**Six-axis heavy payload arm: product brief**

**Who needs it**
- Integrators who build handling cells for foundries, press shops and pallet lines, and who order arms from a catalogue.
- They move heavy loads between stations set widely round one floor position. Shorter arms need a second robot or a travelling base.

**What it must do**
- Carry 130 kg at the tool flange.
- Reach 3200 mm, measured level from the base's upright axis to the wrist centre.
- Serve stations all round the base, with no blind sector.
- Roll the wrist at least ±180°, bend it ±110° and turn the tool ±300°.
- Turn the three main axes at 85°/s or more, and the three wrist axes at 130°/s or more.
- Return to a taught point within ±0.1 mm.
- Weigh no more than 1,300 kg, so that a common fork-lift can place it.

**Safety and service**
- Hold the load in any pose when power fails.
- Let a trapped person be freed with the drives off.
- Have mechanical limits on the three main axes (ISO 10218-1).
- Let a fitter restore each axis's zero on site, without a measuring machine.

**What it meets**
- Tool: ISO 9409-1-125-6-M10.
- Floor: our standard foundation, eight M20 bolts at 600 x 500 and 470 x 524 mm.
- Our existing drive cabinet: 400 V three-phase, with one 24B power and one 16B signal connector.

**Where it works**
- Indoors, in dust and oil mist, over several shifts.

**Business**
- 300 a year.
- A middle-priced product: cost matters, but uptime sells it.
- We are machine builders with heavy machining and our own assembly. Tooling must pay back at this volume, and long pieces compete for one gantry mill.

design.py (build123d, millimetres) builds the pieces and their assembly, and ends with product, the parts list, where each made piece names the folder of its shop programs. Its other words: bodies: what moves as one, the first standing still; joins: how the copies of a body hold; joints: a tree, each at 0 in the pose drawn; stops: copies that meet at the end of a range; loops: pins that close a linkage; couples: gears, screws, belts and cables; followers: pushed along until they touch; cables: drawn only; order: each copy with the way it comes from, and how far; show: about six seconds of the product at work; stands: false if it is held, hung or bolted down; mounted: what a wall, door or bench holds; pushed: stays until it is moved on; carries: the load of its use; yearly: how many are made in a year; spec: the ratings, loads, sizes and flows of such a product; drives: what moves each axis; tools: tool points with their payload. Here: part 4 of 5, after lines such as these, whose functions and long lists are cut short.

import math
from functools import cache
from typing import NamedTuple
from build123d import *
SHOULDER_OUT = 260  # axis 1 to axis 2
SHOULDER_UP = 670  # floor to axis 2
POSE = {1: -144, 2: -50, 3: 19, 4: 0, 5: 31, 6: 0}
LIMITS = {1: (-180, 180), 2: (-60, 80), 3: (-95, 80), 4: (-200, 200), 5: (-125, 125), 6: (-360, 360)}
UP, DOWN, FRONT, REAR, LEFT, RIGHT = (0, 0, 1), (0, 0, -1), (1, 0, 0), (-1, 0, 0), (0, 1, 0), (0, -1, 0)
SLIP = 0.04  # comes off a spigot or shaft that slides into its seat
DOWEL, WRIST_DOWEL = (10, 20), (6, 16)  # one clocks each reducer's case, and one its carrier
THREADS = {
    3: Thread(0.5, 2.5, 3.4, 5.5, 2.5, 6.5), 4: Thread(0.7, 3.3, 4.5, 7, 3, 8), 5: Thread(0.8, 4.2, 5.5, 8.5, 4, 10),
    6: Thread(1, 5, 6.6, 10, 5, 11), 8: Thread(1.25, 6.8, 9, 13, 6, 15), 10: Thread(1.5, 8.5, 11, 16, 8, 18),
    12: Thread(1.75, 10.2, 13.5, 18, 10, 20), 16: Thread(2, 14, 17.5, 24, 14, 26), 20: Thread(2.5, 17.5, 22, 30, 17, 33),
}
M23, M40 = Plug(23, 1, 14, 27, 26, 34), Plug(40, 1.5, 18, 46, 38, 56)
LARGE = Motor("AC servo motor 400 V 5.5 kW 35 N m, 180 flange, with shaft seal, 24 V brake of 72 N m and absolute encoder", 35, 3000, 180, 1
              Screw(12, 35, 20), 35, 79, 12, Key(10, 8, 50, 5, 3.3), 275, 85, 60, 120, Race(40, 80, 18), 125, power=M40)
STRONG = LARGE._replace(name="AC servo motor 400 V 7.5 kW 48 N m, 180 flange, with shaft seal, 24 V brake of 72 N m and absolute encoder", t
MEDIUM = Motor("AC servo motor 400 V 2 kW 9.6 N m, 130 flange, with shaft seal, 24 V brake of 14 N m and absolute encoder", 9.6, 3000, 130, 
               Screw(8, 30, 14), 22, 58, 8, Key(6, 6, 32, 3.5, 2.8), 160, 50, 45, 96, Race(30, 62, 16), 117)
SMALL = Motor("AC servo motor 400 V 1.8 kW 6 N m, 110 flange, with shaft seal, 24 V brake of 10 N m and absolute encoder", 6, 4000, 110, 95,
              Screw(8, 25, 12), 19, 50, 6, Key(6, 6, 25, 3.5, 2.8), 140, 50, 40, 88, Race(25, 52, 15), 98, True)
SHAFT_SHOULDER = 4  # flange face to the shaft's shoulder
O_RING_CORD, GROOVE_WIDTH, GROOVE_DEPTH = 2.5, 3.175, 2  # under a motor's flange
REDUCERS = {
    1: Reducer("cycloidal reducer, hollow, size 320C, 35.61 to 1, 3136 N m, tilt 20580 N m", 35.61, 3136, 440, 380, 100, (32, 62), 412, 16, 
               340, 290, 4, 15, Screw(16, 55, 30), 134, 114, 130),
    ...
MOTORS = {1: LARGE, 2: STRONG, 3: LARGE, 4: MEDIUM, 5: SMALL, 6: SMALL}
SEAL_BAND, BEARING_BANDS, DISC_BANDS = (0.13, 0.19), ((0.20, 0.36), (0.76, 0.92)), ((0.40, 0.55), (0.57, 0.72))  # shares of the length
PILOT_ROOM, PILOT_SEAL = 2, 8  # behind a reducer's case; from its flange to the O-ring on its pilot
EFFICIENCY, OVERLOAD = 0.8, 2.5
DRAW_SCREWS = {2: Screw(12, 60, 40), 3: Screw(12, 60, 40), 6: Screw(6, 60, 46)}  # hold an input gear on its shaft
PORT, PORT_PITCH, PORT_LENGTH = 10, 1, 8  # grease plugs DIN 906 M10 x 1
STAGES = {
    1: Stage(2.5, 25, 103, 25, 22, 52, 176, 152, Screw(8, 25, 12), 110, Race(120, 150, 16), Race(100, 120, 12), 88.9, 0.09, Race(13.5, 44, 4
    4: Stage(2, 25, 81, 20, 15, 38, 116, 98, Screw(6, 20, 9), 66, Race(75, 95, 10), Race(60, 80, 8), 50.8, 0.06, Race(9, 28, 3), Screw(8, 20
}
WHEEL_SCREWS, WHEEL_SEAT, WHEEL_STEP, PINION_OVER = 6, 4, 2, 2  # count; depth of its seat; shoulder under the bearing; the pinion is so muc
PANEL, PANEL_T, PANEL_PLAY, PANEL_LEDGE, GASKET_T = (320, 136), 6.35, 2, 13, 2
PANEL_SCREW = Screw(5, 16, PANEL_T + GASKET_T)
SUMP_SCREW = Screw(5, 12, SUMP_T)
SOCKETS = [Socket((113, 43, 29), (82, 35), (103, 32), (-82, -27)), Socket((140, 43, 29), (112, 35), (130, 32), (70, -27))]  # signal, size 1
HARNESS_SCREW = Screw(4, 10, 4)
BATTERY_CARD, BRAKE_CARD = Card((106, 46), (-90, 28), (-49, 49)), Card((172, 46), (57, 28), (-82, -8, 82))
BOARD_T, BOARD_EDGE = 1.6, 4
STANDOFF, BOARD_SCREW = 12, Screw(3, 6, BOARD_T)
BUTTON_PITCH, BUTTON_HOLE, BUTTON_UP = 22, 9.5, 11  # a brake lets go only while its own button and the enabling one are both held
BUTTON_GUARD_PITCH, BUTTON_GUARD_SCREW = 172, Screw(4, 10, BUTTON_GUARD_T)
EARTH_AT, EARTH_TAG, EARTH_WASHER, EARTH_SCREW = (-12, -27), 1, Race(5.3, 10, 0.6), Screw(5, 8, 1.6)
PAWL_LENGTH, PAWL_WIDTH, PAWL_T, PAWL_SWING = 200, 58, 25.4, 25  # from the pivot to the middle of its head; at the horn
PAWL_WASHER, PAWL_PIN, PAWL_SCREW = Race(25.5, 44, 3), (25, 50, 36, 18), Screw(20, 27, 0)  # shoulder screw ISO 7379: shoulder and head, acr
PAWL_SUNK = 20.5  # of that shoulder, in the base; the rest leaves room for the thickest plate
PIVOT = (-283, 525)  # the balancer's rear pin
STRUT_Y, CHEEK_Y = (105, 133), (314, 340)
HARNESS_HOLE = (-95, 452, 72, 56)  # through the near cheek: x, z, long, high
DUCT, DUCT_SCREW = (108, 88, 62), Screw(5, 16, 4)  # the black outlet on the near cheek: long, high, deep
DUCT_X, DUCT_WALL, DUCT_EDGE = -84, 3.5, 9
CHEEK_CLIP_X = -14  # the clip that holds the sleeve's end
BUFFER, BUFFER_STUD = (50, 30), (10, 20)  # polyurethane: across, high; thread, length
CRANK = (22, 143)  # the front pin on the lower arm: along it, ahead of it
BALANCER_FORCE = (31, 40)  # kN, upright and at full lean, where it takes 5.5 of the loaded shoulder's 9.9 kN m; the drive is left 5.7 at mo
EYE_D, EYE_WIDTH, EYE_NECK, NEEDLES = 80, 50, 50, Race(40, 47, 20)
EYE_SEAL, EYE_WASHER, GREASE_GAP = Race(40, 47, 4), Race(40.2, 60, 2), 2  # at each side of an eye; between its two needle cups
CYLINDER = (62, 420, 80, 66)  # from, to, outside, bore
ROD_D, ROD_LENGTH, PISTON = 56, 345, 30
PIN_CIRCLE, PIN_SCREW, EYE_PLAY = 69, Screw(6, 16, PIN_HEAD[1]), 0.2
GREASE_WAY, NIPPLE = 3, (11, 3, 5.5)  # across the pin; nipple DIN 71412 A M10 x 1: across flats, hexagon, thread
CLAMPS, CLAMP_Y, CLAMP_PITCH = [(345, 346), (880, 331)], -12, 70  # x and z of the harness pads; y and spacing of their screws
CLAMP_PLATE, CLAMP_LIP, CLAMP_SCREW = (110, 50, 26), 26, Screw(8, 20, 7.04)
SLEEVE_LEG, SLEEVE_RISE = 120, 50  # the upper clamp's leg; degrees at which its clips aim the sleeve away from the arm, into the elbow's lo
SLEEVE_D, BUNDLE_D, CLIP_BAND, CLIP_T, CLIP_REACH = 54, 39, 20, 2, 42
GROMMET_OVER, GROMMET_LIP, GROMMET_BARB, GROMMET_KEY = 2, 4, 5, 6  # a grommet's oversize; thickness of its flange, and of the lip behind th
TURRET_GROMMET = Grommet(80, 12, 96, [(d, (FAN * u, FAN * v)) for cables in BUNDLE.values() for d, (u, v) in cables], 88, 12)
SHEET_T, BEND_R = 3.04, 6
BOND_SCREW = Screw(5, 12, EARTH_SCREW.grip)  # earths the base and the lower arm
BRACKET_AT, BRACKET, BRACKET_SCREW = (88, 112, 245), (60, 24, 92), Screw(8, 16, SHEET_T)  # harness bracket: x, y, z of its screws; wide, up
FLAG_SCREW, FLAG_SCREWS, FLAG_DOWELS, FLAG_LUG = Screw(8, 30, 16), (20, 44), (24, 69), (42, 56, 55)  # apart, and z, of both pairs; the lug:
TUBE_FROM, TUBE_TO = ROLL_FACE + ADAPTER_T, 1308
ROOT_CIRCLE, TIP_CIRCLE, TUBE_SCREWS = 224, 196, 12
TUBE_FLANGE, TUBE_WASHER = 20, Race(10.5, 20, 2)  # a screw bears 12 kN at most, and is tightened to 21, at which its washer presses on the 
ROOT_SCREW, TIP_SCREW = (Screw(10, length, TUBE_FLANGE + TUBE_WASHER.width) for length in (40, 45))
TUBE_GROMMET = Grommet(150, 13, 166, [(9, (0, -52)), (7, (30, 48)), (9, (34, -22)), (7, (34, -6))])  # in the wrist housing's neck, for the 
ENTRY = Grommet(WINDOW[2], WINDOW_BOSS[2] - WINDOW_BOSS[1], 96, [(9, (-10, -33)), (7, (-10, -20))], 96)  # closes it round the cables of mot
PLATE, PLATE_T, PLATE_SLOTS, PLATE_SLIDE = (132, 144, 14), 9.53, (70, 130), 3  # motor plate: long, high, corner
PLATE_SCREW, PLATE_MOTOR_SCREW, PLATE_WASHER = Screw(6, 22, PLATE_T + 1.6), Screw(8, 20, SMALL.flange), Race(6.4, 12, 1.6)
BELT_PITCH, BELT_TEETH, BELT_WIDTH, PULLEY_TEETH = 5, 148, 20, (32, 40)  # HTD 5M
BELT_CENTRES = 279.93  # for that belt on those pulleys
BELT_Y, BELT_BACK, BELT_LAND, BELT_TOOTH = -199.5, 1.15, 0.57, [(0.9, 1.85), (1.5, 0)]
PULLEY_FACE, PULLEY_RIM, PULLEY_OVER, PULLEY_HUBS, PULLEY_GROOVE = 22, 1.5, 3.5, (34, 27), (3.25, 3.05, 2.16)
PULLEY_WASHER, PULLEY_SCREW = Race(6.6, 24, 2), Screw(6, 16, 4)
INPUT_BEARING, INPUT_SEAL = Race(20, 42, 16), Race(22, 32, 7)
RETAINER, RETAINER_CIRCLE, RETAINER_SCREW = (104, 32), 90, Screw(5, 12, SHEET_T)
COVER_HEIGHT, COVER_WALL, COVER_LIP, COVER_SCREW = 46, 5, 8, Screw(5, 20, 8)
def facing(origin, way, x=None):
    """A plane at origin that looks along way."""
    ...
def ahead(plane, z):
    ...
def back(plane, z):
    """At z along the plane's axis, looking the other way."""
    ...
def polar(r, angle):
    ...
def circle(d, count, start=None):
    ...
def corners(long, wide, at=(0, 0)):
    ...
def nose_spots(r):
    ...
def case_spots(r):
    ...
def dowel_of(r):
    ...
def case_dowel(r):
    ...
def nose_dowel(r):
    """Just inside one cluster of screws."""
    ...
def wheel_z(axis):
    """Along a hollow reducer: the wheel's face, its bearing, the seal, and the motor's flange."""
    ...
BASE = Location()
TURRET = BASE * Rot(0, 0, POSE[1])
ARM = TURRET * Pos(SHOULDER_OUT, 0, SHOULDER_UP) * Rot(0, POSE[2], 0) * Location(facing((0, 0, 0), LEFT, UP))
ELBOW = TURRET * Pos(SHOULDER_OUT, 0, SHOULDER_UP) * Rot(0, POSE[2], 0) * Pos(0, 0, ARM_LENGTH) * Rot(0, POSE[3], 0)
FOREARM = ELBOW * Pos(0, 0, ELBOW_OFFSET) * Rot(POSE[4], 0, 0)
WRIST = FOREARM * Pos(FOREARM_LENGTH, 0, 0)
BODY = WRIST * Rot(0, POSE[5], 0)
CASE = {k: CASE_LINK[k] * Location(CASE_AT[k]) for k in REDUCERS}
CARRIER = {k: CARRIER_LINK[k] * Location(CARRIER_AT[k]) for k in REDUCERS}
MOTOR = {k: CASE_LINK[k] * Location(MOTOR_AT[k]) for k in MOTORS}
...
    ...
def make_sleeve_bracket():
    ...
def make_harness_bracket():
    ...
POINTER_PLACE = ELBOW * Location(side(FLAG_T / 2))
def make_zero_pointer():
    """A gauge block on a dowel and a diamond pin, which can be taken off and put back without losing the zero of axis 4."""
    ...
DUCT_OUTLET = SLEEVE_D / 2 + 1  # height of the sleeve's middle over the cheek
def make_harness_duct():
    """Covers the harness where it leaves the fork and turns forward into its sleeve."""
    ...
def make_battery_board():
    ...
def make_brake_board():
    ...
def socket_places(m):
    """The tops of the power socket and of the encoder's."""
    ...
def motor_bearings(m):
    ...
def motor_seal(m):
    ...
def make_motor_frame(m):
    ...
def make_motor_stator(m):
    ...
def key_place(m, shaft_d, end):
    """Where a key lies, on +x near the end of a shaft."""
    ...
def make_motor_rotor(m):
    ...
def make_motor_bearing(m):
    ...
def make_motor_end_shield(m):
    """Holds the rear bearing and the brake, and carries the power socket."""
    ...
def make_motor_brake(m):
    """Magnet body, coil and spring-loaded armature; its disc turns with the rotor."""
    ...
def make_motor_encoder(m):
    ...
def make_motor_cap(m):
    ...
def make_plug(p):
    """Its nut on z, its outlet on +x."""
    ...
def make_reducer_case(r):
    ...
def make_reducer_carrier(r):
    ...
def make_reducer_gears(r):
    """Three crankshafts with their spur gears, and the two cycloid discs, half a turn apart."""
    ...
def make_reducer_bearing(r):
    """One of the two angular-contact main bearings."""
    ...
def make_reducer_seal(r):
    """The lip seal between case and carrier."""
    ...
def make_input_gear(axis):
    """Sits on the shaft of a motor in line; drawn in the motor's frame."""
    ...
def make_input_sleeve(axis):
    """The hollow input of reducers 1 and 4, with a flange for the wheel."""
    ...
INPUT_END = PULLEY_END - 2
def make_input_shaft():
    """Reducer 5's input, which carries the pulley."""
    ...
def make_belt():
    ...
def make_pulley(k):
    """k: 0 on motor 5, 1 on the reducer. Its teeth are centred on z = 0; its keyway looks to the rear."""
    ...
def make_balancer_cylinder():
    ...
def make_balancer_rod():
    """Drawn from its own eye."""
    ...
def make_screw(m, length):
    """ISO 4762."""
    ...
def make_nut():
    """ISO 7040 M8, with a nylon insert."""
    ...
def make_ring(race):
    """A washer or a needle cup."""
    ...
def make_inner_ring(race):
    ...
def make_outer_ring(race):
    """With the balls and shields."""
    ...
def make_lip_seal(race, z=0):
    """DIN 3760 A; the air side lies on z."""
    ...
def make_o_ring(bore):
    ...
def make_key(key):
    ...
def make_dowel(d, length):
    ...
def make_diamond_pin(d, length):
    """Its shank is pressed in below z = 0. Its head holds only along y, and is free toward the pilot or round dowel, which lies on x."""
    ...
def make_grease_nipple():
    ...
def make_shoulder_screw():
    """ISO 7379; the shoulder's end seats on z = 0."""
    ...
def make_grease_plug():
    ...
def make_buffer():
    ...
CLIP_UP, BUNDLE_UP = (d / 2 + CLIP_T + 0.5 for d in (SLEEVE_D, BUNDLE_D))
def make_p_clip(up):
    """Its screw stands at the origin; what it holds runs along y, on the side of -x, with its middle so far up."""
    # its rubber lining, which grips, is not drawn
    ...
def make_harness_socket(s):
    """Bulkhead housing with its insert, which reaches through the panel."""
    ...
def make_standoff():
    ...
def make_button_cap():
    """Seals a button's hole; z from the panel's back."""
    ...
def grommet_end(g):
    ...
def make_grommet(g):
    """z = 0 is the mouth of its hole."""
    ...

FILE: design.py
@cache
def make_earth_terminal():
    with BuildPart() as terminal:
        add([rod(10, 0, EARTH_TAG), slab(corners(5, 16, (0, -10)), 0, EARTH_TAG), slab(corners(5, 8, (0, -14)), 0, 5)])
        add(rod(EARTH_WASHER.bore, 0, EARTH_TAG), mode=Mode.SUBTRACT)
    return terminal.part


# ================================================================ places
def set_on(link, plane, spots, piece):
    return [link * Location(plane) * Pos(*spot) * piece for spot in spots]


def screws(link, plane, spots, screw, above=0):
    """Screws whose heads bear so far above the plane."""
    return set_on(link, ahead(plane, above), spots, make_screw(screw.m, screw.length))


def case_screws(axis):
    r = REDUCERS[axis]
    plane = ahead(Plane.XY, r.flange[1] + r.case_screw.grip) if r.through else back(Plane.XY, r.flange[0])
    return screws(CASE[axis], plane, case_spots(r), r.case_screw)


def carrier_screws(axis):
    r = REDUCERS[axis]
    return screws(CARRIER[axis], ahead(Plane.XY, r.nose_screw.grip) if r.through else back(Plane.XY, -r.nose_screw.grip), nose_spots(r), r.nose_screw)


def reducer_dowels(axis):
    """The case's, then the carrier's."""
    r = REDUCERS[axis]
    places = CASE[axis] * Pos(*case_dowel(r), r.flange[1]) * Rot(0, 0, r.clock) * Rot(180, 0, 0), CARRIER[axis] * Pos(*nose_dowel(r))
    return [place * make_diamond_pin(*dowel_of(r)) for place in places]


def main_bearings(axis):
    r = REDUCERS[axis]
    return [CASE[axis] * Pos(0, 0, shares[0] * r.length) * make_reducer_bearing(r) for shares in BEARING_BANDS]


def pilot_o_ring(axis):
    r = REDUCERS[axis]
    return CASE[axis] * Pos(0, 0, r.flange[1] + PILOT_SEAL) * make_o_ring(r.pilot - 2 * GROOVE_DEPTH)


def motor_screws(axis, screw=None):
    m = MOTORS[axis]
    return screws(MOTOR[axis], back(Plane.XY, -m.flange), circle(m.circle, 4), screw or m.screw)


def motor_o_ring(axis):
    m = MOTORS[axis]
    return MOTOR[axis] * Pos(0, 0, GROOVE_DEPTH / (-2 if m.grooved else 2)) * make_o_ring(m.o_ring)


def motor_key(axis):
    m = MOTORS[axis]
    return ROTOR[axis] * Location(key_place(m, m.shaft, m.shaft_length)) * make_key(m.key)


PLUG_TURNS = {1: (180, -90), 2: (180, 135), 3: (115, 130), 4: (-110, -90), 5: (-90, 90), 6: (-90, -90)}  # of the power and encoder outlets, from the motor's rear


def plug_place(axis, which):
    return MOTOR[axis] * Location(socket_places(MOTORS[axis])[which]) * Rot(0, 0, PLUG_TURNS[axis][which])


PANEL_PLACE = Location(ahead(PANEL_AT, GASKET_T))
BATTERY_PLACE = PANEL_PLACE * Pos(*BATTERY_CARD.at, -STANDOFF) * Rot(0, 180, 0)
BRAKE_PLACE = PANEL_PLACE * Pos(*BRAKE_CARD.at, -STANDOFF - BOARD_T)
BUTTON_GUARD_PLACE = PANEL_PLACE * Pos(*BUTTON_GUARD_AT, PANEL_T)
CLAMP_PLACES = [ARM * Location(facing((x, CLAMP_Y, z), UP, LEFT)) for x, z in CLAMPS]
BRACKET_PLACES = [ELBOW * Location(facing(BRACKET_AT, LEFT, UP)), BASE * Location(BASE_BRACKET_AT)]
BRACKET_CLIPS = [place * Location(facing((BRACKET_ANGLE.toe, *BRACKET_ANGLE.leg_holes[0]), FRONT, x)) for place, x in zip(BRACKET_PLACES, (LEFT, DOWN))]
CLIP_PLACES = [CLAMP_PLACES[0] * Pos(*spot, SHEET_T) for spot in CLAMP_ANGLE.foot_holes]
RAISED_CLIPS = [CLAMP_PLACES[1] * Location(facing((SLEEVE_ANGLE.toe - SHEET_T, *spot), REAR, DOWN)) * Rot(0, 0, SLEEVE_RISE) for spot in SLEEVE_ANGLE.leg_holes]
SLEEVE_CLIPS = [*CLIP_PLACES, *RAISED_CLIPS, BRACKET_CLIPS[0], TURRET * Location(CHEEK_CLIP_AT)]
TURRET_GROMMET_PLACE, TUBE_GROMMET_PLACE, ENTRY_PLACE = TURRET * Location(COLLAR_AT), WRIST * Location(RECESS_AT), WRIST * Location(ENTRY_AT)
TUBE_ENDS = [(ahead(ALONG, TUBE_FROM + TUBE_FLANGE), ROOT_CIRCLE), (back(ALONG, TUBE_TO - TUBE_FLANGE), TIP_CIRCLE)]  # where the washers lie
TUBE_DOWELS = [(ahead(ALONG, TUBE_FROM), circle(ROOT_CIRCLE, 2, 0)), (back(ALONG, TUBE_TO), circle(TIP_CIRCLE, 2, 0))]  # each plane looks into the tube; the round dowel, then the diamond pin
BELT_PLACE = WRIST * Location(facing((-BELT_CENTRES, BELT_Y, 0), RIGHT))
PULLEY_PLACES = [BELT_PLACE, BELT_PLACE * Pos(BELT_CENTRES, 0, 0)]
EYE_SIDES = [pin * Rot(turn, 0, 0) for pin in (REAR_PIN, FRONT_PIN) for turn in (180, 0)]  # each looks out of an eye, from its middle
EARTH_PLACES = [PANEL_PLACE * Pos(*EARTH_AT) * Rot(0, 180, 0), BASE * Location(BASE_EARTH_AT), CLAMP_PLACES[0] * Pos(0, 0, SHEET_T) * Rot(0, 0, -90)]  # panel, base, lower arm
PORTS = [(body, link * Location(f.at) * Pos(*spot)) for body, link, features in (
    ("base", BASE, BASE_JIG), ("turret", TURRET, TURRET_JIG), ("lower arm", ARM, ARM_JIG), ("elbow", ELBOW, ELBOW_JIG), ("forearm", WRIST, WRIST_JIG), ("wrist", BODY, BODY_JIG), ("flange", CARRIER[6], TOOL_CUTS))
    for f in features if isinstance(f, Holes) and f.kind == "port" for spot in f.spots]

if __name__ == "__main__":
    assembly = Compound(children=[
        BASE * make_base(),  # Base-1
        TURRET * make_turret(),  # Turret-1
        ARM * make_lower_arm(),  # Lower arm-1
        ELBOW * make_elbow_housing(),  # Elbow housing-1
        CARRIER[4] * make_forearm_adapter(),  # Forearm adapter-1
        FOREARM * make_forearm_tube(),  # Forearm tube-1
        WRIST * make_wrist_housing(),  # Wrist housing-1
        WRIST * Location(COVER_AT) * make_belt_cover(),  # Belt cover-1
        BODY * make_wrist_body(),  # Wrist body-1
        CARRIER[6] * make_tool_flange(),  # Tool flange-1
        CASE[1] * make_reducer_case(REDUCERS[1]),  # Reducer 1 case-1
        *main_bearings(1),  # Reducer 1 main bearing
        CASE[1] * make_reducer_seal(REDUCERS[1]),  # Reducer 1 seal-1
        pilot_o_ring(1),  # Reducer 1 O-ring-1
        CARRIER[1] * make_reducer_carrier(REDUCERS[1]),  # Reducer 1 carrier-1
        CARRIER[1] * make_reducer_gears(REDUCERS[1]),  # Reducer 1 cranks and discs-1
        WHEEL[1] * make_input_sleeve(1),  # Reducer 1 input-1
        *case_screws(1),  # Case 1 screw
        *carrier_screws(1),  # Carrier 1 screw
        CASE[2] * make_reducer_case(REDUCERS[2]),  # Reducer 2 case-1
        *main_bearings(2),  # Reducer 2 main bearing
        CASE[2] * make_reducer_seal(REDUCERS[2]),  # Reducer 2 seal-1
        pilot_o_ring(2),  # Reducer 2 O-ring-1
        CARRIER[2] * make_reducer_carrier(REDUCERS[2]),  # Reducer 2 carrier-1
        CARRIER[2] * make_reducer_gears(REDUCERS[2]),  # Reducer 2 cranks and discs-1
        ROTOR[2] * make_input_gear(2),  # Reducer 2 input-1
        *case_screws(2),  # Case 2 screw
        *carrier_screws(2),  # Carrier 2 screw
        CASE[3] * make_reducer_case(REDUCERS[3]),  # Reducer 3 case-1
        *main_bearings(3),  # Reducer 3 main bearing
        CASE[3] * make_reducer_seal(REDUCERS[3]),  # Reducer 3 seal-1
        pilot_o_ring(3),  # Reducer 3 O-ring-1
        CARRIER[3] * make_reducer_carrier(REDUCERS[3]),  # Reducer 3 carrier-1
        CARRIER[3] * make_reducer_gears(REDUCERS[3]),  # Reducer 3 cranks and discs-1
        ROTOR[3] * make_input_gear(3),  # Reducer 3 input-1
        *case_screws(3),  # Case 3 screw
        *carrier_screws(3),  # Carrier 3 screw
        CASE[4] * make_reducer_case(REDUCERS[4]),  # Reducer 4 case-1
        *main_bearings(4),  # Reducer 4 main bearing
        CASE[4] * make_reducer_seal(REDUCERS[4]),  # Reducer 4 seal-1
        pilot_o_ring(4),  # Reducer 4 O-ring-1
        CARRIER[4] * make_reducer_carrier(REDUCERS[4]),  # Reducer 4 carrier-1
        CARRIER[4] * make_reducer_gears(REDUCERS[4]),  # Reducer 4 cranks and discs-1
        WHEEL[4] * make_input_sleeve(4),  # Reducer 4 input-1
        *case_screws(4),  # Case 4 screw
        *carrier_screws(4),  # Carrier 4 screw
        CASE[5] * make_reducer_case(REDUCERS[5]),  # Reducer 5 case-1
        *main_bearings(5),  # Reducer 5 main bearing
        CASE[5] * make_reducer_seal(REDUCERS[5]),  # Reducer 5 seal-1
        pilot_o_ring(5),  # Reducer 5 O-ring-1
        CARRIER[5] * make_reducer_carrier(REDUCERS[5]),  # Reducer 5 carrier-1
        CARRIER[5] * make_reducer_gears(REDUCERS[5]),  # Reducer 5 cranks and discs-1
        CASE[5] * make_input_shaft(),  # Reducer 5 input-1
        *case_screws(5),  # Case 5 screw
        *carrier_screws(5),  # Carrier 5 screw
        CASE[6] * make_reducer_case(REDUCERS[6]),  # Reducer 6 case-1
        *main_bearings(6),  # Reducer 6 main bearing
        CASE[6] * make_reducer_seal(REDUCERS[6]),  # Reducer 6 seal-1
        pilot_o_ring(6),  # Reducer 6 O-ring-1
        CARRIER[6] * make_reducer_carrier(REDUCERS[6]),  # Reducer 6 carrier-1
        CARRIER[6] * make_reducer_gears(REDUCERS[6]),  # Reducer 6 cranks and discs-1
        ROTOR[6] * make_input_gear(6),  # Reducer 6 input-1
        *case_screws(6),  # Case 6 screw
        *carrier_screws(6),  # Carrier 6 screw
        *[dowel for k in (1, 2, 3, 4) for dowel in reducer_dowels(k)],  # Reducer dowel
        *[dowel for k in (5, 6) for dowel in reducer_dowels(k)],  # Wrist dowel
        *[MOTOR[k] * make_motor_frame(LARGE) for k in (1, 3)],  # Large motor frame
        *[MOTOR[k] * make_motor_stator(LARGE) for k in (1, 3)],  # Large motor stator
        *[MOTOR[k] * make_motor_end_shield(LARGE) for k in (1, 3)],  # Large motor end shield
        *[MOTOR[k] * make_motor_brake(LARGE) for k in (1, 3)],  # Large motor brake
        *[MOTOR[k] * make_motor_encoder(LARGE) for k in (1, 3)],  # Large motor encoder
        *[MOTOR[k] * make_motor_cap(LARGE) for k in (1, 3)],  # Large motor cap
        *[MOTOR[k] * Pos(0, 0, z) * make_motor_bearing(LARGE) for k in (1, 3) for z in motor_bearings(LARGE)],  # Large motor bearing
        *[MOTOR[k] * make_lip_seal(motor_seal(LARGE), -SHAFT_SHOULDER) for k in (1, 3)],  # Large motor seal
        *[ROTOR[k] * make_motor_rotor(LARGE) for k in (1, 3)],  # Large motor rotor
        *[motor_key(k) for k in (1, 3)],  # Large key
        *[motor_o_ring(k) for k in (1, 3)],  # Large O-ring
        *[screw for k in (1, 3) for screw in motor_screws(k)],  # Large motor screw
        MOTOR[2] * make_motor_frame(STRONG),  # Shoulder motor frame-1
        MOTOR[2] * make_motor_stator(STRONG),  # Shoulder motor stator-1
        MOTOR[2] * make_motor_end_shield(STRONG),  # Shoulder motor end shield-1
        MOTOR[2] * make_motor_brake(STRONG),  # Shoulder motor brake-1
        MOTOR[2] * make_motor_encoder(STRONG),  # Shoulder motor encoder-1
        MOTOR[2] * make_motor_cap(STRONG),  # Shoulder motor cap-1
        *[MOTOR[2] * Pos(0, 0, z) * make_motor_bearing(STRONG) for z in motor_bearings(STRONG)],  # Shoulder motor bearing
        MOTOR[2] * make_lip_seal(motor_seal(STRONG), -SHAFT_SHOULDER),  # Shoulder motor seal-1
        ROTOR[2] * make_motor_rotor(STRONG),  # Shoulder motor rotor-1
        motor_key(2),  # Shoulder key-1
        motor_o_ring(2),  # Shoulder O-ring-1
        *motor_screws(2),  # Shoulder motor screw
        MOTOR[4] * make_motor_frame(MEDIUM),  # Medium motor frame-1
        MOTOR[4] * make_motor_stator(MEDIUM),  # Medium motor stator-1
        MOTOR[4] * make_motor_end_shield(MEDIUM),  # Medium motor end shield-1
        MOTOR[4] * make_motor_brake(MEDIUM),  # Medium motor brake-1
        MOTOR[4] * make_motor_encoder(MEDIUM),  # Medium motor encoder-1
        MOTOR[4] * make_motor_cap(MEDIUM),  # Medium motor cap-1
        *[MOTOR[4] * Pos(0, 0, z) * make_motor_bearing(MEDIUM) for z in motor_bearings(MEDIUM)],  # Medium motor bearing
        MOTOR[4] * make_lip_seal(motor_seal(MEDIUM), -SHAFT_SHOULDER),  # Medium motor seal-1
        ROTOR[4] * make_motor_rotor(MEDIUM),  # Medium motor rotor-1
        motor_key(4),  # Medium key-1
        motor_o_ring(4),  # Medium O-ring-1
        *motor_screws(4),  # Medium motor screw
        *[MOTOR[k] * make_motor_frame(SMALL) for k in (5, 6)],  # Small motor frame
        *[MOTOR[k] * make_motor_stator(SMALL) for k in (5, 6)],  # Small motor stator
        *[MOTOR[k] * make_motor_end_shield(SMALL) for k in (5, 6)],  # Small motor end shield
        *[MOTOR[k] * make_motor_brake(SMALL) for k in (5, 6)],  # Small motor brake
        *[MOTOR[k] * make_motor_encoder(SMALL) for k in (5, 6)],  # Small motor encoder
        *[MOTOR[k] * make_motor_cap(SMALL) for k in (5, 6)],  # Small motor cap
        *[MOTOR[k] * Pos(0, 0, z) * make_motor_bearing(SMALL) for k in (5, 6) for z in motor_bearings(SMALL)],  # Small motor bearing
        *[MOTOR[k] * make_lip_seal(motor_seal(SMALL), -SHAFT_SHOULDER) for k in (5, 6)],  # Small motor seal
        *[ROTOR[k] * make_motor_rotor(SMALL) for k in (5, 6)],  # Small motor rotor
        *[motor_key(k) for k in (5, 6)],  # Small key

        motor_o_ring(6),  # Small O-ring-1
        *motor_screws(6),  # Small motor screw
        *[plug_place(k, 0) * make_plug(M40) for k in (1, 2, 3)],  # Large power plug
        *[plug_place(k, 0) * make_plug(M23) for k in (4, 5, 6)],  # Power plug
        *[plug_place(k, 1) * make_plug(M23) for k in MOTORS],  # Encoder plug
        *[screw for k in (2, 3) for screw in screws(ROTOR[k], Plane.XY, [(0, 0)], DRAW_SCREWS[k], LARGE.shaft_length + DRAW_SCREWS[k].grip)],  # Large draw screw
        *screws(ROTOR[6], Plane.XY, [(0, 0)], DRAW_SCREWS[6], SMALL.shaft_length + DRAW_SCREWS[6].grip),  # Small draw screw
        ROTOR[1] * make_axis_1_pinion(),  # Axis 1 pinion-1
        ROTOR[1] * Pos(0, 0, LARGE.shaft_length + 1) * make_ring(STAGES[1].washer),  # Pinion 1 washer-1
        *screws(ROTOR[1], Plane.XY, [(0, 0)], STAGES[1].end_screw, LARGE.shaft_length + STAGES[1].end_screw.grip),  # Pinion 1 screw
        WHEEL[1] * Pos(0, 0, wheel_z(1)[0]) * make_axis_1_wheel(),  # Axis 1 wheel-1
        *screws(WHEEL[1], wheel_holes(1).at, wheel_holes(1).spots, STAGES[1].screw, wheel_z(1)[0]),  # Wheel 1 screw
        WHEEL[1] * Pos(0, 0, wheel_z(1)[1]) * make_inner_ring(STAGES[1].bearing),  # Wheel 1 bearing inner ring-1
        CASE[1] * Pos(0, 0, wheel_z(1)[1]) * make_outer_ring(STAGES[1].bearing),  # Wheel 1 bearing outer ring-1
        CARRIER[1] * make_axis_1_cable_tube(),  # Axis 1 cable tube-1
        CASE[1] * Location(back(Plane.XY, wheel_z(1)[2] + STAGES[1].seal.width)) * make_lip_seal(STAGES[1].seal),  # Tube 1 seal-1
        ROTOR[4] * make_axis_4_pinion(),  # Axis 4 pinion-1
        ROTOR[4] * Pos(0, 0, MEDIUM.shaft_length + 1) * make_ring(STAGES[4].washer),  # Pinion 4 washer-1
        *screws(ROTOR[4], Plane.XY, [(0, 0)], STAGES[4].end_screw, MEDIUM.shaft_length + STAGES[4].end_screw.grip),  # Pinion 4 screw
        WHEEL[4] * Pos(0, 0, wheel_z(4)[0]) * make_axis_4_wheel(),  # Axis 4 wheel-1
        *screws(WHEEL[4], wheel_holes(4).at, wheel_holes(4).spots, STAGES[4].screw, wheel_z(4)[0]),  # Wheel 4 screw
        WHEEL[4] * Pos(0, 0, wheel_z(4)[1]) * make_inner_ring(STAGES[4].bearing),  # Wheel 4 bearing inner ring-1
        CASE[4] * Pos(0, 0, wheel_z(4)[1]) * make_outer_ring(STAGES[4].bearing),  # Wheel 4 bearing outer ring-1
        CARRIER[4] * make_axis_4_cable_tube(),  # Axis 4 cable tube-1
        CASE[4] * Location(back(Plane.XY, wheel_z(4)[2] + STAGES[4].seal.width)) * make_lip_seal(STAGES[4].seal),  # Tube 4 seal-1
        BALANCER * make_balancer_cylinder(),  # Balancer cylinder-1
        BALANCER * Pos(BALANCER_LENGTH, 0, 0) * make_balancer_rod(),  # Balancer rod-1
        *[place * Pos(0, 0, GREASE_GAP / 2) * make_ring(NEEDLES) for place in EYE_SIDES],  # Needle bearing
        *[place * Location(back(Plane.XY, EYE_WIDTH / 2)) * make_lip_seal(EYE_SEAL) for place in EYE_SIDES],  # Eye seal
        *[place * Pos(0, 0, EYE_WIDTH / 2) * make_ring(EYE_WASHER) for place in EYE_SIDES],  # Thrust washer
        REAR_PIN * make_balancer_pin(),  # Rear pin-1
        FRONT_PIN * make_balancer_pin(),  # Front pin-1
        *[screw for pin in (REAR_PIN, FRONT_PIN) for screw in screws(pin, PIN_CUTS[0].at, PIN_CUTS[0].spots, PIN_SCREW)],  # Keeper screw
        *[pin * Location(PIN_TOP) * make_grease_nipple() for pin in (REAR_PIN, FRONT_PIN)],  # Grease nipple
        Location(PAWL_AT) * make_ring(PAWL_WASHER),  # Pawl washer-1
        Location(PAWL_AT) * Pos(0, 0, PAWL_WASHER.width) * Rot(0, 0, PAWL_SWING) * make_stop_pawl(),  # Stop pawl-1
        Location(PAWL_AT) * Pos(0, 0, -PAWL_SUNK) * make_shoulder_screw(),  # Pawl screw-1
        *[link * Location(place) * make_buffer() for link, places in ((TURRET, SHOULDER_STOPS), (ELBOW, ELBOW_STOPS)) for place in places],  # Buffer
        *screws(FOREARM, ahead(ALONG, TUBE_FROM), circle(ROOT_CIRCLE, TUBE_SCREWS), ROOT_SCREW, ROOT_SCREW.grip),  # Root screw
        *screws(FOREARM, back(ALONG, TUBE_TO), circle(TIP_CIRCLE, TUBE_SCREWS), TIP_SCREW, TIP_SCREW.grip),  # Tip screw
        *[washer for at, d in TUBE_ENDS for washer in set_on(FOREARM, at, circle(d, TUBE_SCREWS), make_ring(TUBE_WASHER))],  # Tube washer
        *[dowel for at, spots in TUBE_DOWELS for dowel in set_on(FOREARM, ahead(at, -DOWEL[1] / 2), spots[:1], make_dowel(*DOWEL))],  # Dowel
        *[pin for at, spots in TUBE_DOWELS for pin in set_on(FOREARM, at, spots[1:], make_diamond_pin(*DOWEL))],  # Diamond pin
        WRIST * Location(SEAT_AT) * make_motor_plate(),  # Motor plate-1
        *motor_screws(5, PLATE_MOTOR_SCREW),  # Motor 5 screw
        *set_on(WRIST, ahead(SEAT_AT, PLATE_T), corners(*PLATE_SLOTS), make_ring(PLATE_WASHER)),  # Plate washer
        *screws(WRIST, SEAT_AT, corners(*PLATE_SLOTS), PLATE_SCREW, PLATE_SCREW.grip),  # Plate screw
        WRIST * Location(back(INPUT_SEAT, -0.5)) * make_lip_seal(INPUT_SEAL),  # Input seal-1
        WRIST * Location(INPUT_SEAT) * make_inner_ring(INPUT_BEARING),  # Input bearing inner ring-1
        WRIST * Location(INPUT_SEAT) * make_outer_ring(INPUT_BEARING),  # Input bearing outer ring-1
        WRIST * Location(COVER_AT) * make_bearing_retainer(),  # Bearing retainer-1
        *screws(WRIST, COVER_AT, circle(RETAINER_CIRCLE, 3, 0), RETAINER_SCREW, RETAINER_SCREW.grip),  # Retainer screw
        CASE[5] * Location(key_place(SMALL, INPUT_BEARING.bore, INPUT_END + 1)) * make_key(SMALL.key),  # Small key
        PULLEY_PLACES[0] * make_pulley(0),  # Motor pulley-1
        PULLEY_PLACES[1] * make_pulley(1),  # Reducer pulley-1
        *[place * Pos(0, 0, PULLEY_FACE / 2 + PULLEY_RIM) * make_ring(PULLEY_WASHER) for place in PULLEY_PLACES],  # Pulley washer
        *[screw for place in PULLEY_PLACES for screw in screws(place, Plane.XY, [(0, 0)], PULLEY_SCREW, PULLEY_FACE / 2 + PULLEY_RIM + PULLEY_WASHER.width)],  # Pulley screw
        BELT_PLACE * make_belt(),  # Belt-1
        *screws(WRIST, COVER_AT, COVER_SPOTS, COVER_SCREW, COVER_SCREW.grip),  # Cover screw
        ENTRY_PLACE * make_grommet(ENTRY),  # Cable entry-1
        TUBE_GROMMET_PLACE * make_grommet(TUBE_GROMMET),  # Tube grommet-1
        TURRET_GROMMET_PLACE * make_grommet(TURRET_GROMMET),  # Turret grommet-1
        *[place * make_grease_plug() for _, place in PORTS],  # Grease plug
        TURRET * Location(DUCT_AT) * make_harness_duct(),  # Harness duct-1
        *screws(TURRET, DUCT_AT, DUCT_SPOTS, DUCT_SCREW, DUCT_SCREW.grip),  # Duct screw
        CLAMP_PLACES[0] * make_clamp_plate(),  # Clamp plate-1
        CLAMP_PLACES[1] * make_sleeve_bracket(),  # Sleeve bracket-1
        *[place * make_p_clip(CLIP_UP) for place in SLEEVE_CLIPS],  # Sleeve clip
        BRACKET_CLIPS[1] * make_p_clip(BUNDLE_UP),  # Bundle clip-1
        *[screw for place in (*SLEEVE_CLIPS, BRACKET_CLIPS[1]) for screw in screws(place, Plane.XY, [(0, 0)], CLAMP_SCREW, 2 * CLIP_T)],  # Clip screw
        *[place * Location(back(Plane.XY, -SHEET_T)) * make_nut() for place in (*BRACKET_CLIPS, *RAISED_CLIPS)],  # Clip nut
        *[place * make_harness_bracket() for place in BRACKET_PLACES],  # Harness bracket
        *[screw for place, a in zip((*BRACKET_PLACES, CLAMP_PLACES[1]), (BRACKET_ANGLE, BRACKET_ANGLE, SLEEVE_ANGLE)) for screw in screws(place, Plane.XY, a.foot_holes, BRACKET_SCREW, BRACKET_SCREW.grip)],  # Bracket screw
        POINTER_PLACE * make_zero_pointer(),  # Zero pointer-1
        *set_on(ELBOW, ahead(FLAG_PAD, -WRIST_DOWEL[1] / 2), FLAG_DOWEL_SPOTS[:1], make_dowel(*WRIST_DOWEL)),  # Pointer dowel
        *set_on(ELBOW, FLAG_PAD, FLAG_DOWEL_SPOTS[1:], make_diamond_pin(*WRIST_DOWEL)),  # Pointer diamond pin
        *screws(ELBOW, FLAG_PAD, FLAG_SPOTS, FLAG_SCREW, FLAG_SCREW.grip),  # Pointer screw
        Location(SUMP_AT) * make_base_cover(),  # Base cover-1
        *screws(BASE, SUMP_AT, SUMP_SPOTS, SUMP_SCREW, SUMP_SCREW.grip),  # Base cover screw
        Location(PANEL_AT) * make_panel_gasket(),  # Panel gasket-1
        PANEL_PLACE * make_connector_panel(),  # Connector panel-1
        *screws(BASE, PANEL_AT, PANEL_SPOTS, PANEL_SCREW, PANEL_SCREW.grip),  # Panel screw
        PANEL_PLACE * Pos(*SOCKETS[0].at, PANEL_T) * make_harness_socket(SOCKETS[0]),  # Signal socket-1
        PANEL_PLACE * Pos(*SOCKETS[1].at, PANEL_T) * make_harness_socket(SOCKETS[1]),  # Power socket-1
        *screws(PANEL_PLACE, Plane.XY, HARNESS_SPOTS, HARNESS_SCREW, PANEL_T + HARNESS_SCREW.grip),  # Socket screw
        *[PANEL_PLACE * Pos(*spot) * Rot(180, 0, 0) * make_standoff() for spot in STANDOFF_SPOTS],  # Standoff
        BATTERY_PLACE * make_battery_board(),  # Battery board-1
        BRAKE_PLACE * make_brake_board(),  # Brake board-1
        *[PANEL_PLACE * Pos(*spot, -STANDOFF - BOARD_T) * Rot(180, 0, 0) * make_screw(BOARD_SCREW.m, BOARD_SCREW.length) for spot in STANDOFF_SPOTS],  # Board screw
        *set_on(PANEL_PLACE, Plane.XY, BUTTON_SPOTS, make_button_cap()),  # Button cap
        BUTTON_GUARD_PLACE * make_button_guard(),  # Button guard-1
        *screws(BUTTON_GUARD_PLACE, Plane.XY, BUTTON_GUARD_SPOTS, BUTTON_GUARD_SCREW, BUTTON_GUARD_SCREW.grip),  # Guard screw
        *[place * make_earth_terminal() for place in EARTH_PLACES],  # Earth terminal
        *[place * Pos(0, 0, EARTH_TAG) * make_ring(EARTH_WASHER) for place in EARTH_PLACES],  # Toothed washer
        *screws(EARTH_PLACES[0], Plane.XY, [(0, 0)], EARTH_SCREW, EARTH_SCREW.grip),  # Earth screw
        *[screw for place in EARTH_PLACES[1:] for screw in screws(place, Plane.XY, [(0, 0)], BOND_SCREW, BOND_SCREW.grip)],  # Bonding screw
    ])


# ================================================================ product
YELLOW, BLACK = "#e8b010 paint", "#1c1c1e paint"
IRON, ALUMINIUM = "ductile iron", "aluminium A356"
SIZES = {"Large": (LARGE, (1, 3), 34000), "Shoulder": (STRONG, (2,), 38000), "Medium": (MEDIUM, (4,), 10500), "Small": (SMALL, (5, 6), 7400)}  # motor, its axes, grams
MOTOR_PARTS = {"frame": ("aluminium", BLACK, 0.16), "stator": ("electrical steel and copper", "copper", 0.40), "end shield": ("aluminium", BLACK, 0.06), "brake": ("steel", "zinc steel", 0.10),
               "encoder": ("plastic", "green plastic", 0.01), "cap": ("aluminium", BLACK, 0.01), "bearing": ("bearing steel", "bright steel", 0.01), "rotor": ("steel", "bright steel", 0.24),
               "seal": ("rubber FKM", "black rubber", 0.0005)}
REDUCER_GRAMS = {1: 79500, 2: 102000, 3: 57200, 4: 37000, 5: 9300, 6: 6300}
REDUCER_PARTS = {"case": 0.2, "main bearing": 0.035, "seal": 0.0018, "O-ring": 0.0002, "carrier": 0.42, "cranks and discs": 0.28, "input": 0.028}


def made(name, material, finish):
    return {name: {"folder": name.lower().replace(" ", "_"), "material": material, "finish": finish}}


def bought(name, what, material, finish, grams, threads=(), **more):
    return {name: {"bought": what, "material": material, "finish": finish, "grams": round(grams, 1), **({"threads": list(threads)} if threads else {}), **more}}


def thread(d, start, end, male=False, pitch=None):
    return {"male": male, "d": d, "pitch": pitch or THREADS[d].pitch, "from": list(start), "to": list(end)}


def cap_screw(name, screw, finish="blackened steel"):
    return {name: {"bought": f"ISO4762 M{screw.m}x{screw.length}", "finish": finish}}


def motor_pieces(size):
    m, _, grams = SIZES[size]
    sockets = [[thread(plug.thread, p.origin, ahead(p, -10).origin, True, plug.pitch)] for p, plug in zip(socket_places(m), (m.power, M23))]
    threads = {"end shield": sockets[0], "cap": sockets[1], "rotor": [thread(m.centre, (0, 0, m.shaft_length), (0, 0, m.shaft_length - 2.5 * m.centre))]}
    out = {}
    for part, (material, finish, share) in MOTOR_PARTS.items():
        out |= bought(f"{size} motor {part}", m.name, material, finish, share * grams, threads.get(part, ()))
    return (out | cap_screw(f"{size} motor screw", m.screw) | {f"{size} O-ring": {"bought": f"ORING {m.o_ring}x{O_RING_CORD}"}}
            | bought(f"{size} key", f"parallel key DIN6885 A {m.key.width} x {m.key.height} x {m.key.length}, steel C45", "steel C45", "bright steel", m.key.width * m.key.height * m.key.length * 0.0075))


def reducer_pieces(axis):
    r, threads = REDUCERS[axis], {}
    if r.through:
        threads["case"] = [thread(r.case_screw.m, (*spot, r.flange[1]), (*spot, r.flange[0])) for spot in case_spots(r)]
    else:
        threads["carrier"] = [thread(r.nose_screw.m, (*spot, 0), (*spot, r.nose_screw.tapped)) for spot in nose_spots(r)]
    if axis in STAGES:
        threads["input"] = [thread(STAGES[axis].screw.m, (*spot, wheel_z(axis)[0] + WHEEL_SEAT), (*spot, r.length + 4)) for spot in circle(STAGES[axis].circle, WHEEL_SCREWS)]
    elif axis == 5:
        threads["input"] = [thread(PULLEY_SCREW.m, (0, 0, INPUT_END), (0, 0, INPUT_END - 17))]
    out = cap_screw(f"Case {axis} screw", r.case_screw) | cap_screw(f"Carrier {axis} screw", r.nose_screw, YELLOW if axis == 3 else "blackened steel")
    for part, share in REDUCER_PARTS.items():
        material, finish = ("rubber FKM", "black rubber") if part in ("seal", "O-ring") else ("alloy steel 42CrMo4", ("blackened steel" if axis == 1 else YELLOW) if part == "case" else "bright steel")
        out |= bought(f"Reducer {axis} {part}", r.name, material, finish, share * REDUCER_GRAMS[axis], threads.get(part, ()))
    return out


def ball_bearing(name, race, kind="deep groove"):
    what, grams = f"{kind} ball bearing {race.bore} x {race.d} x {race.width}", (race.d ** 2 - race.bore ** 2) * race.width * 0.004
    return bought(f"{name} inner ring", what, "bearing steel 100Cr6", "bright steel", 0.35 * grams) | bought(f"{name} outer ring", what, "bearing steel 100Cr6", "bright steel", 0.65 * grams)


def lip_seal(name, race):
    return bought(name, f"rotary shaft seal {race.bore} x {race.d} x {race.width}, type A, nbr", "rubber", "black rubber", (race.d ** 2 - race.bore ** 2) * race.width * 0.0017)


def washer(name, race):
    return bought(name, f"shaft end washer {race.bore} x {race.d} x {race.width}", "steel C45", "zinc steel", (race.d ** 2 - race.bore ** 2) * race.width * 0.0062)


def stage_pieces(axis):
    s = STAGES[axis]
    return (made(f"Axis {axis} pinion", "case-hardening steel 16MnCr5", "bright steel") | made(f"Axis {axis} wheel", "alloy steel 42CrMo4", "bright steel")
            | made(f"Axis {axis} cable tube", "steel C45", "blackened steel") | washer(f"Pinion {axis} washer", s.washer) | cap_screw(f"Pinion {axis} screw", s.end_screw)
            | cap_screw(f"Wheel {axis} screw", s.screw) | ball_bearing(f"Wheel {axis} bearing", s.bearing) | lip_seal(f"Tube {axis} seal", s.seal))


def plug(name, what, size, grams):
    return bought(name, f"angled M{size.thread} {what}, keyed", "zinc", "nickel", grams, [thread(size.thread, (0, 0, -9), (0, 0, 0), pitch=size.pitch)])


def grommet(name, g):
    return bought(name, f"split cable entry grommet, EPDM, for a {g.hole} mm hole, {len(g.cables)} cables" + ", keyed" * bool(g.key), "rubber EPDM", "black rubber", g.hole ** 2 * (GROMMET_LIP - grommet_end(g)) * 0.0009)


def p_clip(name, d):
    return bought(name, f"P-clip {d + 1} mm, band {CLIP_BAND} wide, rubber-lined steel, M8", "mild steel S235", "zinc steel", 0.8 * d)


GAS_SPRING = f"nitrogen gas spring with eyes {ROD_D}/{CYLINDER[2]} and charging valve, robot balancer, stroke 130, {BALANCER_FORCE[1] * 1000} N pressed in, {BALANCER_FORCE[0] * 1000} N extended"
PIECES = [
    *(made(name, IRON, YELLOW) for name in ("Base", "Turret", "Lower arm", "Elbow housing", "Wrist body")),
    *(made(name, ALUMINIUM, YELLOW) for name in ("Forearm tube", "Wrist housing", "Belt cover")),
    made("Forearm adapter", "steel C45", YELLOW), made("Tool flange", "alloy steel 42CrMo4", "blackened steel"),
    {name: {"folder": "balancer_pin", "material": "case-hardening steel 16MnCr5", "finish": finish} for name, finish in (("Rear pin", YELLOW), ("Front pin", BLACK))},
    *(made(name, "mild steel S235", "zinc steel") for name in ("Motor plate", "Bearing retainer", "Base cover", "Button guard")), made("Stop pawl", "structural steel S355", "zinc steel"),
    *(made(name, "structural steel S355", BLACK) for name in ("Clamp plate", "Sleeve bracket", "Harness bracket", "Zero pointer")),
    made("Connector panel", "mild steel S235", "zinc steel"), made("Panel gasket", "rubber NBR", "black rubber"), made("Harness duct", "PA6-GF30", "black plastic"),
    made("Battery board", "FR4", "green plastic"), made("Brake board", "FR4", "green plastic"),
    *(motor_pieces(size) for size in SIZES), *(reducer_pieces(axis) for axis in REDUCERS), *(stage_pieces(axis) for axis in STAGES),
    plug("Large power plug", "power plug, 8 poles, 630 V 75 A", M40, 480), plug("Power plug", "power plug, 8 poles, 630 V 30 A", M23, 140), plug("Encoder plug", "signal plug, 12 poles", M23, 120),
    bought("Balancer cylinder", GAS_SPRING, "steel C45", BLACK, 9500), bought("Balancer rod", GAS_SPRING, "steel C45", BLACK, 7300),
    bought("Needle bearing", "full-complement drawn cup needle bearing HN4020, 40 x 47 x 20", "case-hardened sheet steel", "bright steel", 40),
    lip_seal("Eye seal", EYE_SEAL), bought("Thrust washer", f"plain thrust washer {EYE_WASHER.bore} x {EYE_WASHER.d} x {EYE_WASHER.width}, bronze", "phosphor bronze", "bronze", 27),
    bought("Grease nipple", "grease nipple DIN71412 A M10x1", "mild steel S235", "zinc steel", 7, [thread(PORT, (0, 0, 0), (0, 0, -NIPPLE[2]), True, PORT_PITCH)]),
    bought("Pawl screw", f"shoulder screw ISO7379 {PAWL_PIN[0]} x {PAWL_PIN[1]}, M{PAWL_SCREW.m}, class 12.9", "alloy steel 42CrMo4", "blackened steel", 380,
           [thread(PAWL_SCREW.m, (0, 0, 0), (0, 0, -PAWL_SCREW.length), True)]),
    bought("Pawl washer", f"hardened washer {PAWL_WASHER.bore} x {PAWL_WASHER.d} x {PAWL_WASHER.width}", "steel C45", "zinc steel", 24),
    bought("Buffer", f"polyurethane stop buffer {BUFFER[0]} x {BUFFER[1]}, 95 Shore A, one stud M{BUFFER_STUD[0]}", "rubber", "black rubber", 110, [thread(BUFFER_STUD[0], (0, 0, 0), (0, 0, -BUFFER_STUD[1]), True)]),
    {name: {"bought": f"ISO2338 {d}x{length}"} for name, (d, length) in (("Dowel", DOWEL), ("Pointer dowel", WRIST_DOWEL))},
    *(bought(name, f"diamond dowel pin {d} m6 x {length}, hardened and ground, shank as ISO 8734, head {d - SLIP:g}", "bearing steel 100Cr6", "bright steel", d * d * length * 0.005)
      for name, (d, length) in (("Diamond pin", DOWEL), ("Reducer dowel", DOWEL), ("Wrist dowel", WRIST_DOWEL), ("Pointer diamond pin", WRIST_DOWEL))),
    {"Tube washer": {"bought": "ISO7089 M10", "finish": YELLOW}, "Plate washer": {"bought": "ISO7089 M6"}, "Clip nut": {"bought": "ISO7040 M8"}},
    lip_seal("Input seal", INPUT_SEAL), ball_bearing("Input bearing", INPUT_BEARING, "sealed double-row angular-contact"), washer("Pulley washer", PULLEY_WASHER),
    *(bought(name, f"timing pulley HTD 5M, {count} teeth, {BELT_WIDTH} mm belt, bore {bore}, keyway", "aluminium 6061", "aluminium", 4.5 * count)
      for name, count, bore in zip(("Motor pulley", "Reducer pulley"), PULLEY_TEETH, (SMALL.shaft, INPUT_BEARING.bore))),
    bought("Belt", f"timing belt HTD 5M, {BELT_WIDTH} wide, endless, {BELT_TEETH * BELT_PITCH} long, {BELT_TEETH} teeth", "rubber", "black rubber", 55, flexible=True),
    bought("Grease plug", "taper screw plug DIN906 M10x1, steel, hexagon socket 5", "mild steel S235", "zinc steel", 4, [thread(PORT, (0, 0, 0), (0, 0, -PORT_LENGTH), True, PORT_PITCH)]),
    p_clip("Sleeve clip", SLEEVE_D), p_clip("Bundle clip", BUNDLE_D),
    bought("Power socket", "heavy-duty connector size 24B, bulkhead, six modules, 10 x 70 A and 8 x 16 A, 500 V, keyed", "aluminium", "grey paint", 380),
    bought("Signal socket", "heavy-duty connector size 16B, bulkhead, 72 poles of 10 A, keyed", "aluminium", "grey paint", 240),
    bought("Standoff", f"male-female hexagon standoff M3 x {STANDOFF} + 6, 5.5 across flats, brass", "brass", "brass", 2.5,
           [thread(3, (0, 0, 0), (0, 0, -6), True), thread(3, (0, 0, STANDOFF), (0, 0, STANDOFF - 7))]),
    bought("Button cap", f"silicone push-button cap for a {BUTTON_HOLE} mm hole", "silicone", "black rubber", 0.4),
    grommet("Cable entry", ENTRY), grommet("Tube grommet", TUBE_GROMMET), grommet("Turret grommet", TURRET_GROMMET),
    bought("Earth terminal", "ring terminal M5, 6 mm2, protective earth", "copper", "tin", 2), bought("Toothed washer", "toothed lock washer DIN6797 A 5.3", "spring steel", "zinc steel", 0.2),
    *(cap_screw(name, screw) for name, screw in (
        ("Large draw screw", DRAW_SCREWS[2]), ("Small draw screw", DRAW_SCREWS[6]), ("Keeper screw", PIN_SCREW), ("Motor 5 screw", PLATE_MOTOR_SCREW), ("Plate screw", PLATE_SCREW),
        ("Retainer screw", RETAINER_SCREW), ("Pulley screw", PULLEY_SCREW), ("Duct screw", DUCT_SCREW), ("Clip screw", CLAMP_SCREW), ("Bracket screw", BRACKET_SCREW), ("Pointer screw", FLAG_SCREW))),
    *(cap_screw(name, screw, YELLOW) for name, screw in (("Root screw", ROOT_SCREW), ("Tip screw", TIP_SCREW), ("Cover screw", COVER_SCREW))),
    *(cap_screw(name, screw, "zinc steel") for name, screw in (
        ("Panel screw", PANEL_SCREW), ("Socket screw", HARNESS_SCREW), ("Board screw", BOARD_SCREW), ("Earth screw", EARTH_SCREW), ("Bonding screw", BOND_SCREW),
        ("Base cover screw", SUMP_SCREW), ("Guard screw", BUTTON_GUARD_SCREW)))]


def copies(name, count, first=1):
    return [f"{name}-{n}" for n in range(first, first + count)]


def one(*names):
    return [f"{name}-1" for name in names]


def motor_copies(axis, part, each=1):
    """The copies of that part in the motor of one axis."""
    size, (_, axes, _) = next(item for item in SIZES.items() if axis in item[1][1])
    return copies(f"{size} {part}", each, axes.index(axis) * each + 1)


def stator_parts(axis):
    return [copy for part in MOTOR_PARTS if part != "rotor" for copy in motor_copies(axis, f"motor {part}", 1 + (part == "bearing"))]


def rotor_parts(axis):
    return motor_copies(axis, "motor rotor") + motor_copies(axis, "key")


def case_parts(axis):
    return one(f"Reducer {axis} case", f"Reducer {axis} seal", f"Reducer {axis} O-ring") + copies(f"Reducer {axis} main bearing", 2)


def carrier_parts(axis):
    return one(f"Reducer {axis} carrier", f"Reducer {axis} cranks and discs")


def grease_plugs(body):
    return [f"Grease plug-{n}" for n, (on, _) in enumerate(PORTS, 1) if on == body]


def plugs(axis):
    return [f"Large power plug-{axis}" if axis <= 3 else f"Power plug-{axis - 3}", f"Encoder plug-{axis}"]


def eye_parts(first):
    return [copy for name in ("Needle bearing", "Eye seal", "Thrust washer") for copy in copies(name, 2, first)]


CASE_SCREWS = {k: copies(f"Case {k} screw", r.case_count) for k, r in REDUCERS.items()}
CARRIER_SCREWS = {k: copies(f"Carrier {k} screw", 3 * r.cluster) for k, r in REDUCERS.items()}
MOTOR_SCREWS = {**{k: motor_copies(k, "motor screw", 4) for k in (1, 2, 3, 4)}, 5: copies("Motor 5 screw", 4), 6: copies("Small motor screw", 4)}
O_RINGS = {**{k: motor_copies(k, "O-ring") for k in (1, 2, 3, 4)}, 5: [], 6: one("Small O-ring")}
DOWELS = {k: copies("Reducer dowel", 2, 2 * k - 1) if k <= 4 else copies("Wrist dowel", 2, 2 * k - 9) for k in REDUCERS}  # in the case, in the carrier
ROOT_PINS, TIP_PINS, POINTER_PINS = one("Dowel", "Diamond pin"), ["Dowel-2", "Diamond pin-2"], one("Pointer dowel", "Pointer diamond pin")
DRAWN_BY = {2: "Large draw screw-1", 3: "Large draw screw-2", 6: "Small draw screw-1"}

def driving(axis):
    """What the link that holds a reducer's case carries for that axis."""
    stage = one(f"Wheel {axis} bearing outer ring", f"Tube {axis} seal") if axis in STAGES else []
    return case_parts(axis) + CASE_SCREWS[axis] + DOWELS[axis][:1] + stator_parts(axis) + MOTOR_SCREWS[axis] + O_RINGS[axis] + plugs(axis) + stage


def driven(axis):
    return carrier_parts(axis) + CARRIER_SCREWS[axis] + DOWELS[axis][1:] + (one(f"Axis {axis} cable tube") if axis in STAGES else [])


BODIES = {
    "base": one("Base") + driven(1),
    "turret": [*one("Turret", "Rear pin", "Grease nipple", "Harness duct", "Turret grommet"), *driving(1), *driving(2), *copies("Keeper screw", 2), *copies("Buffer", 2), *grease_plugs("turret"),
               *copies("Duct screw", 4), "Sleeve clip-6", "Clip screw-6"],
    "lower arm": [*one("Lower arm", "Front pin"), "Grease nipple-2", *driven(2), *driven(3), *copies("Keeper screw", 2, 3), *grease_plugs("lower arm"), *one("Clamp plate", "Sleeve bracket"),
                  *copies("Sleeve clip", 4), *copies("Clip screw", 4), *copies("Clip nut", 2, 3), *copies("Bracket screw", 2, 5), "Earth terminal-3", "Toothed washer-3", "Bonding screw-2"],
    "elbow": [*one("Elbow housing", "Harness bracket", "Clip nut", "Zero pointer"), *driving(3), *driving(4), *copies("Buffer", 2, 3), *grease_plugs("elbow"),
              "Sleeve clip-5", "Clip screw-5", *copies("Bracket screw", 2), *copies("Pointer screw", 2), *POINTER_PINS],
    "forearm": [*one("Forearm tube", "Forearm adapter", "Wrist housing", "Belt cover", "Motor plate", "Input seal", "Bearing retainer", "Belt"), *driven(4), *driving(5),
                *copies("Root screw", TUBE_SCREWS), *copies("Tip screw", TUBE_SCREWS), *copies("Tube washer", 2 * TUBE_SCREWS), *ROOT_PINS, *TIP_PINS, *copies("Plate washer", 4), *copies("Plate screw", 4),
                "Input bearing outer ring-1", *copies("Retainer screw", 3), *copies("Cover screw", len(COVER_SPOTS)), *one("Cable entry", "Tube grommet"), *grease_plugs("forearm")],
    "wrist": [*one("Wrist body"), *driven(5), *driving(6), *grease_plugs("wrist")],
    "flange": [*one("Tool flange"), *driven(6), *grease_plugs("flange")],
    "balancer cylinder": one("Balancer cylinder") + eye_parts(1),
    "balancer rod": one("Balancer rod") + eye_parts(3),
    "stop pawl": one("Stop pawl"),
    **{f"rotor {k}": rotor_parts(k) + one(f"Axis {k} pinion", f"Pinion {k} washer", f"Pinion {k} screw") for k in STAGES},
    **{f"wheel {k}": one(f"Reducer {k} input", f"Axis {k} wheel", f"Wheel {k} bearing inner ring") + copies(f"Wheel {k} screw", WHEEL_SCREWS) for k in STAGES},
    **{f"rotor {k}": [*rotor_parts(k), f"Reducer {k} input-1", screw] for k, screw in DRAWN_BY.items()},
    "rotor 5": rotor_parts(5) + one("Motor pulley", "Pulley washer", "Pulley screw"),
    "input 5": [*one("Reducer 5 input", "Reducer pulley"), "Input bearing inner ring-1", "Small key-3", "Pulley washer-2", "Pulley screw-2"]}
LINKS = list(BODIES)[:7]
HOLDS_CASE = {1: "turret", 2: "turret", 3: "elbow", 4: "elbow", 5: "forearm", 6: "wrist"}


def xyz(vector, digits=3):
    return [round(v, digits) for v in vector]


def point(link, at):
    return xyz((link * Pos(*at)).position)


def way(link, along):
    return xyz((link * Pos(*along)).position - link.position, 6)


AXES = {1: way(BASE, UP), 2: way(TURRET, LEFT), 3: way(ELBOW, LEFT), 4: way(ELBOW, FRONT), 5: way(WRIST, LEFT), 6: way(BODY, FRONT)}
INPUT_OF = {1: "wheel 1", 2: "rotor 2", 3: "rotor 3", 4: "wheel 4", 5: "input 5", 6: "rotor 6"}
FIRST_STAGE = {**{k: s.wheel / s.pinion for k, s in STAGES.items()}, 5: PULLEY_TEETH[1] / PULLEY_TEETH[0]}


def hinge(name, on, moves, place, axis, **more):
    return {"name": name, "type": "hinge", "on": on, "moves": moves, "at": xyz(place.position), "axis": axis, **more}


def drive(axis):
    """The motor through its gearing, as far as the reducer bears it."""
    m, r = MOTORS[axis], REDUCERS[axis]
    ratio = r.ratio * FIRST_STAGE.get(axis, 1)
    rated = int(min(m.torque * ratio * EFFICIENCY, r.rated))
    return {"joint": f"axis {axis}", "by": motor_copies(axis, "motor stator") + motor_copies(axis, "motor rotor"),
            "rated": rated, "peak": int(rated * OVERLOAD), "speed": int(6 * m.rpm / ratio), "brake": True}


def balancer_length(shoulder):
    """Between its eyes, with axis 2 at that angle."""
    ahead_of, above = polar(math.hypot(*CRANK), math.degrees(math.atan2(*CRANK)) - shoulder)
    return math.hypot(SHOULDER_OUT + ahead_of - PIVOT[0], SHOULDER_UP + above - PIVOT[1])


STROKE = [balancer_length(q) - BALANCER_LENGTH for q in range(LIMITS[2][0], LIMITS[2][1] + 1)]
JOINTS = [
    *(hinge(f"axis {k}", LINKS[k - 1], LINKS[k], CASE[k], AXES[k], range=[end - POSE[k] for end in LIMITS[k]]) for k in LIMITS),
    *(hinge(f"rotor {k}", HOLDS_CASE[k], f"rotor {k}", MOTOR[k], AXES[k]) for k in MOTORS),
    *(hinge(INPUT_OF[k], HOLDS_CASE[k], INPUT_OF[k], CASE[k], AXES[k]) for k in FIRST_STAGE),
    hinge("stop pawl", "base", "stop pawl", Location(PAWL_AT), way(BASE, LEFT), range=[-2 * PAWL_SWING, 0]),
    hinge("balancer swing", "turret", "balancer cylinder", REAR_PIN, AXES[2]),
    {"name": "balancer stroke", "type": "slide", "on": "balancer cylinder", "moves": "balancer rod", "at": point(BALANCER, (CYLINDER[1], 0, 0)), "axis": way(BALANCER, FRONT),
     "range": [math.floor(min(STROKE)), math.ceil(max(STROKE))]}]
COUPLES = [
    *({"follows": INPUT_OF[k], "drive": f"axis {k}", "ratio": r.ratio * (-1 if HOLDS_CASE[k] == LINKS[k] else 1), "unit": True,
       "between": one(f"Reducer {k} input", f"Reducer {k} cranks and discs")} for k, r in REDUCERS.items()),
    *({"follows": f"rotor {k}", "drive": f"wheel {k}", "ratio": -FIRST_STAGE[k], "between": one(f"Axis {k} pinion", f"Axis {k} wheel")} for k in STAGES),
    {"follows": "rotor 5", "drive": "input 5", "between": one("Motor pulley", "Reducer pulley"), "belt": "Belt-1"}]


# ---------------------------------------------------------------- harness
def course(body, link, *stations):
    """A cable way in one link, from stations (point, direction)."""
    return [(body, (link * Pos(*at)).position, Vector(way(link, along)).normalized()) for at, along in stations]


def strand(stations, offset, link=TURRET, twists=()):
    """One cable of a bundle that sets out upward in that link, and keeps its place (u, v) beside the bundle's middle; twists: degrees by which the first stations are turned."""
    u, before, out = Vector(way(link, FRONT)), Vector(UP), []
    for k, (body, at, along) in enumerate(stations):
        u -= (along + before) * (u.dot(along) / (1 + along.dot(before)))
        x, y, _ = Vector(offset).rotate(Axis.Z, twists[k] if k < len(twists) else 0)
        out.append((body, at + u * x + along.cross(u) * y, along))
        before = along
    return out


def gripped(body, place, g, spot, along=UP):
    """Through one hole of a grommet."""
    return course(body, place, ((*spot, grommet_end(g)), along), ((*spot, GROMMET_LIP), along))[::along[2]]


def cable(d, finish, stations):
    return {"d": d, "finish": finish, "through": [[body, xyz(at, 1), xyz(along)] for body, at, along in stations]}


LOWER_LOOP = [((126, 446, 434), (0.66, 0.73, -0.18)), ((235, 572, 501), (0.36, 0.46, 0.81)), ((236, 584, 681), (-0.34, -0.35, 0.87)), ((135, 463, 767), (-0.61, -0.79, -0.07))]
ALONG_ARM = [((660, -48, 370), (0.98, 0.18, 0))]
UPPER_LOOP = [((970, -26, 579), (0.92, -0.02, 0.39)), ((1153, -8, 594), (0.95, 0.21, -0.23)), ((1302, 50, 503), (0.62, 0.38, -0.69)), ((1385, 120, 351), (0.28, 0.33, -0.9))]
WRIST_LOOP = [((-266, 296, 62), (0.84, 0.48, 0.24)), ((-74, 248, 112), (0.58, -0.8, 0.16))]
SLEEVE_WAY = [
    *course("turret", TURRET, ((DUCT_X + DUCT[0] / 2 - 12, CHEEK_Y[1] + DUCT_OUTLET, HARNESS_HOLE[1]), FRONT),
            ((CHEEK_CLIP_X + CLIP_BAND / 2, CHEEK_Y[1] + CLIP_UP, HARNESS_HOLE[1]), FRONT), *LOWER_LOOP),
    *(station for place in CLIP_PLACES for station in course("lower arm", place, ((-CLIP_REACH, 0, CLIP_UP), RIGHT))),
    *course("lower arm", ARM, *ALONG_ARM),
    *(station for place in RAISED_CLIPS for station in course("lower arm", place, ((-CLIP_REACH, 0, CLIP_UP), LEFT))),
    *course("lower arm", ARM, *UPPER_LOOP),
    *course("elbow", BRACKET_CLIPS[0], ((-CLIP_REACH, 0, CLIP_UP), RIGHT), ((-CLIP_REACH, -CLIP_BAND, CLIP_UP), RIGHT))]
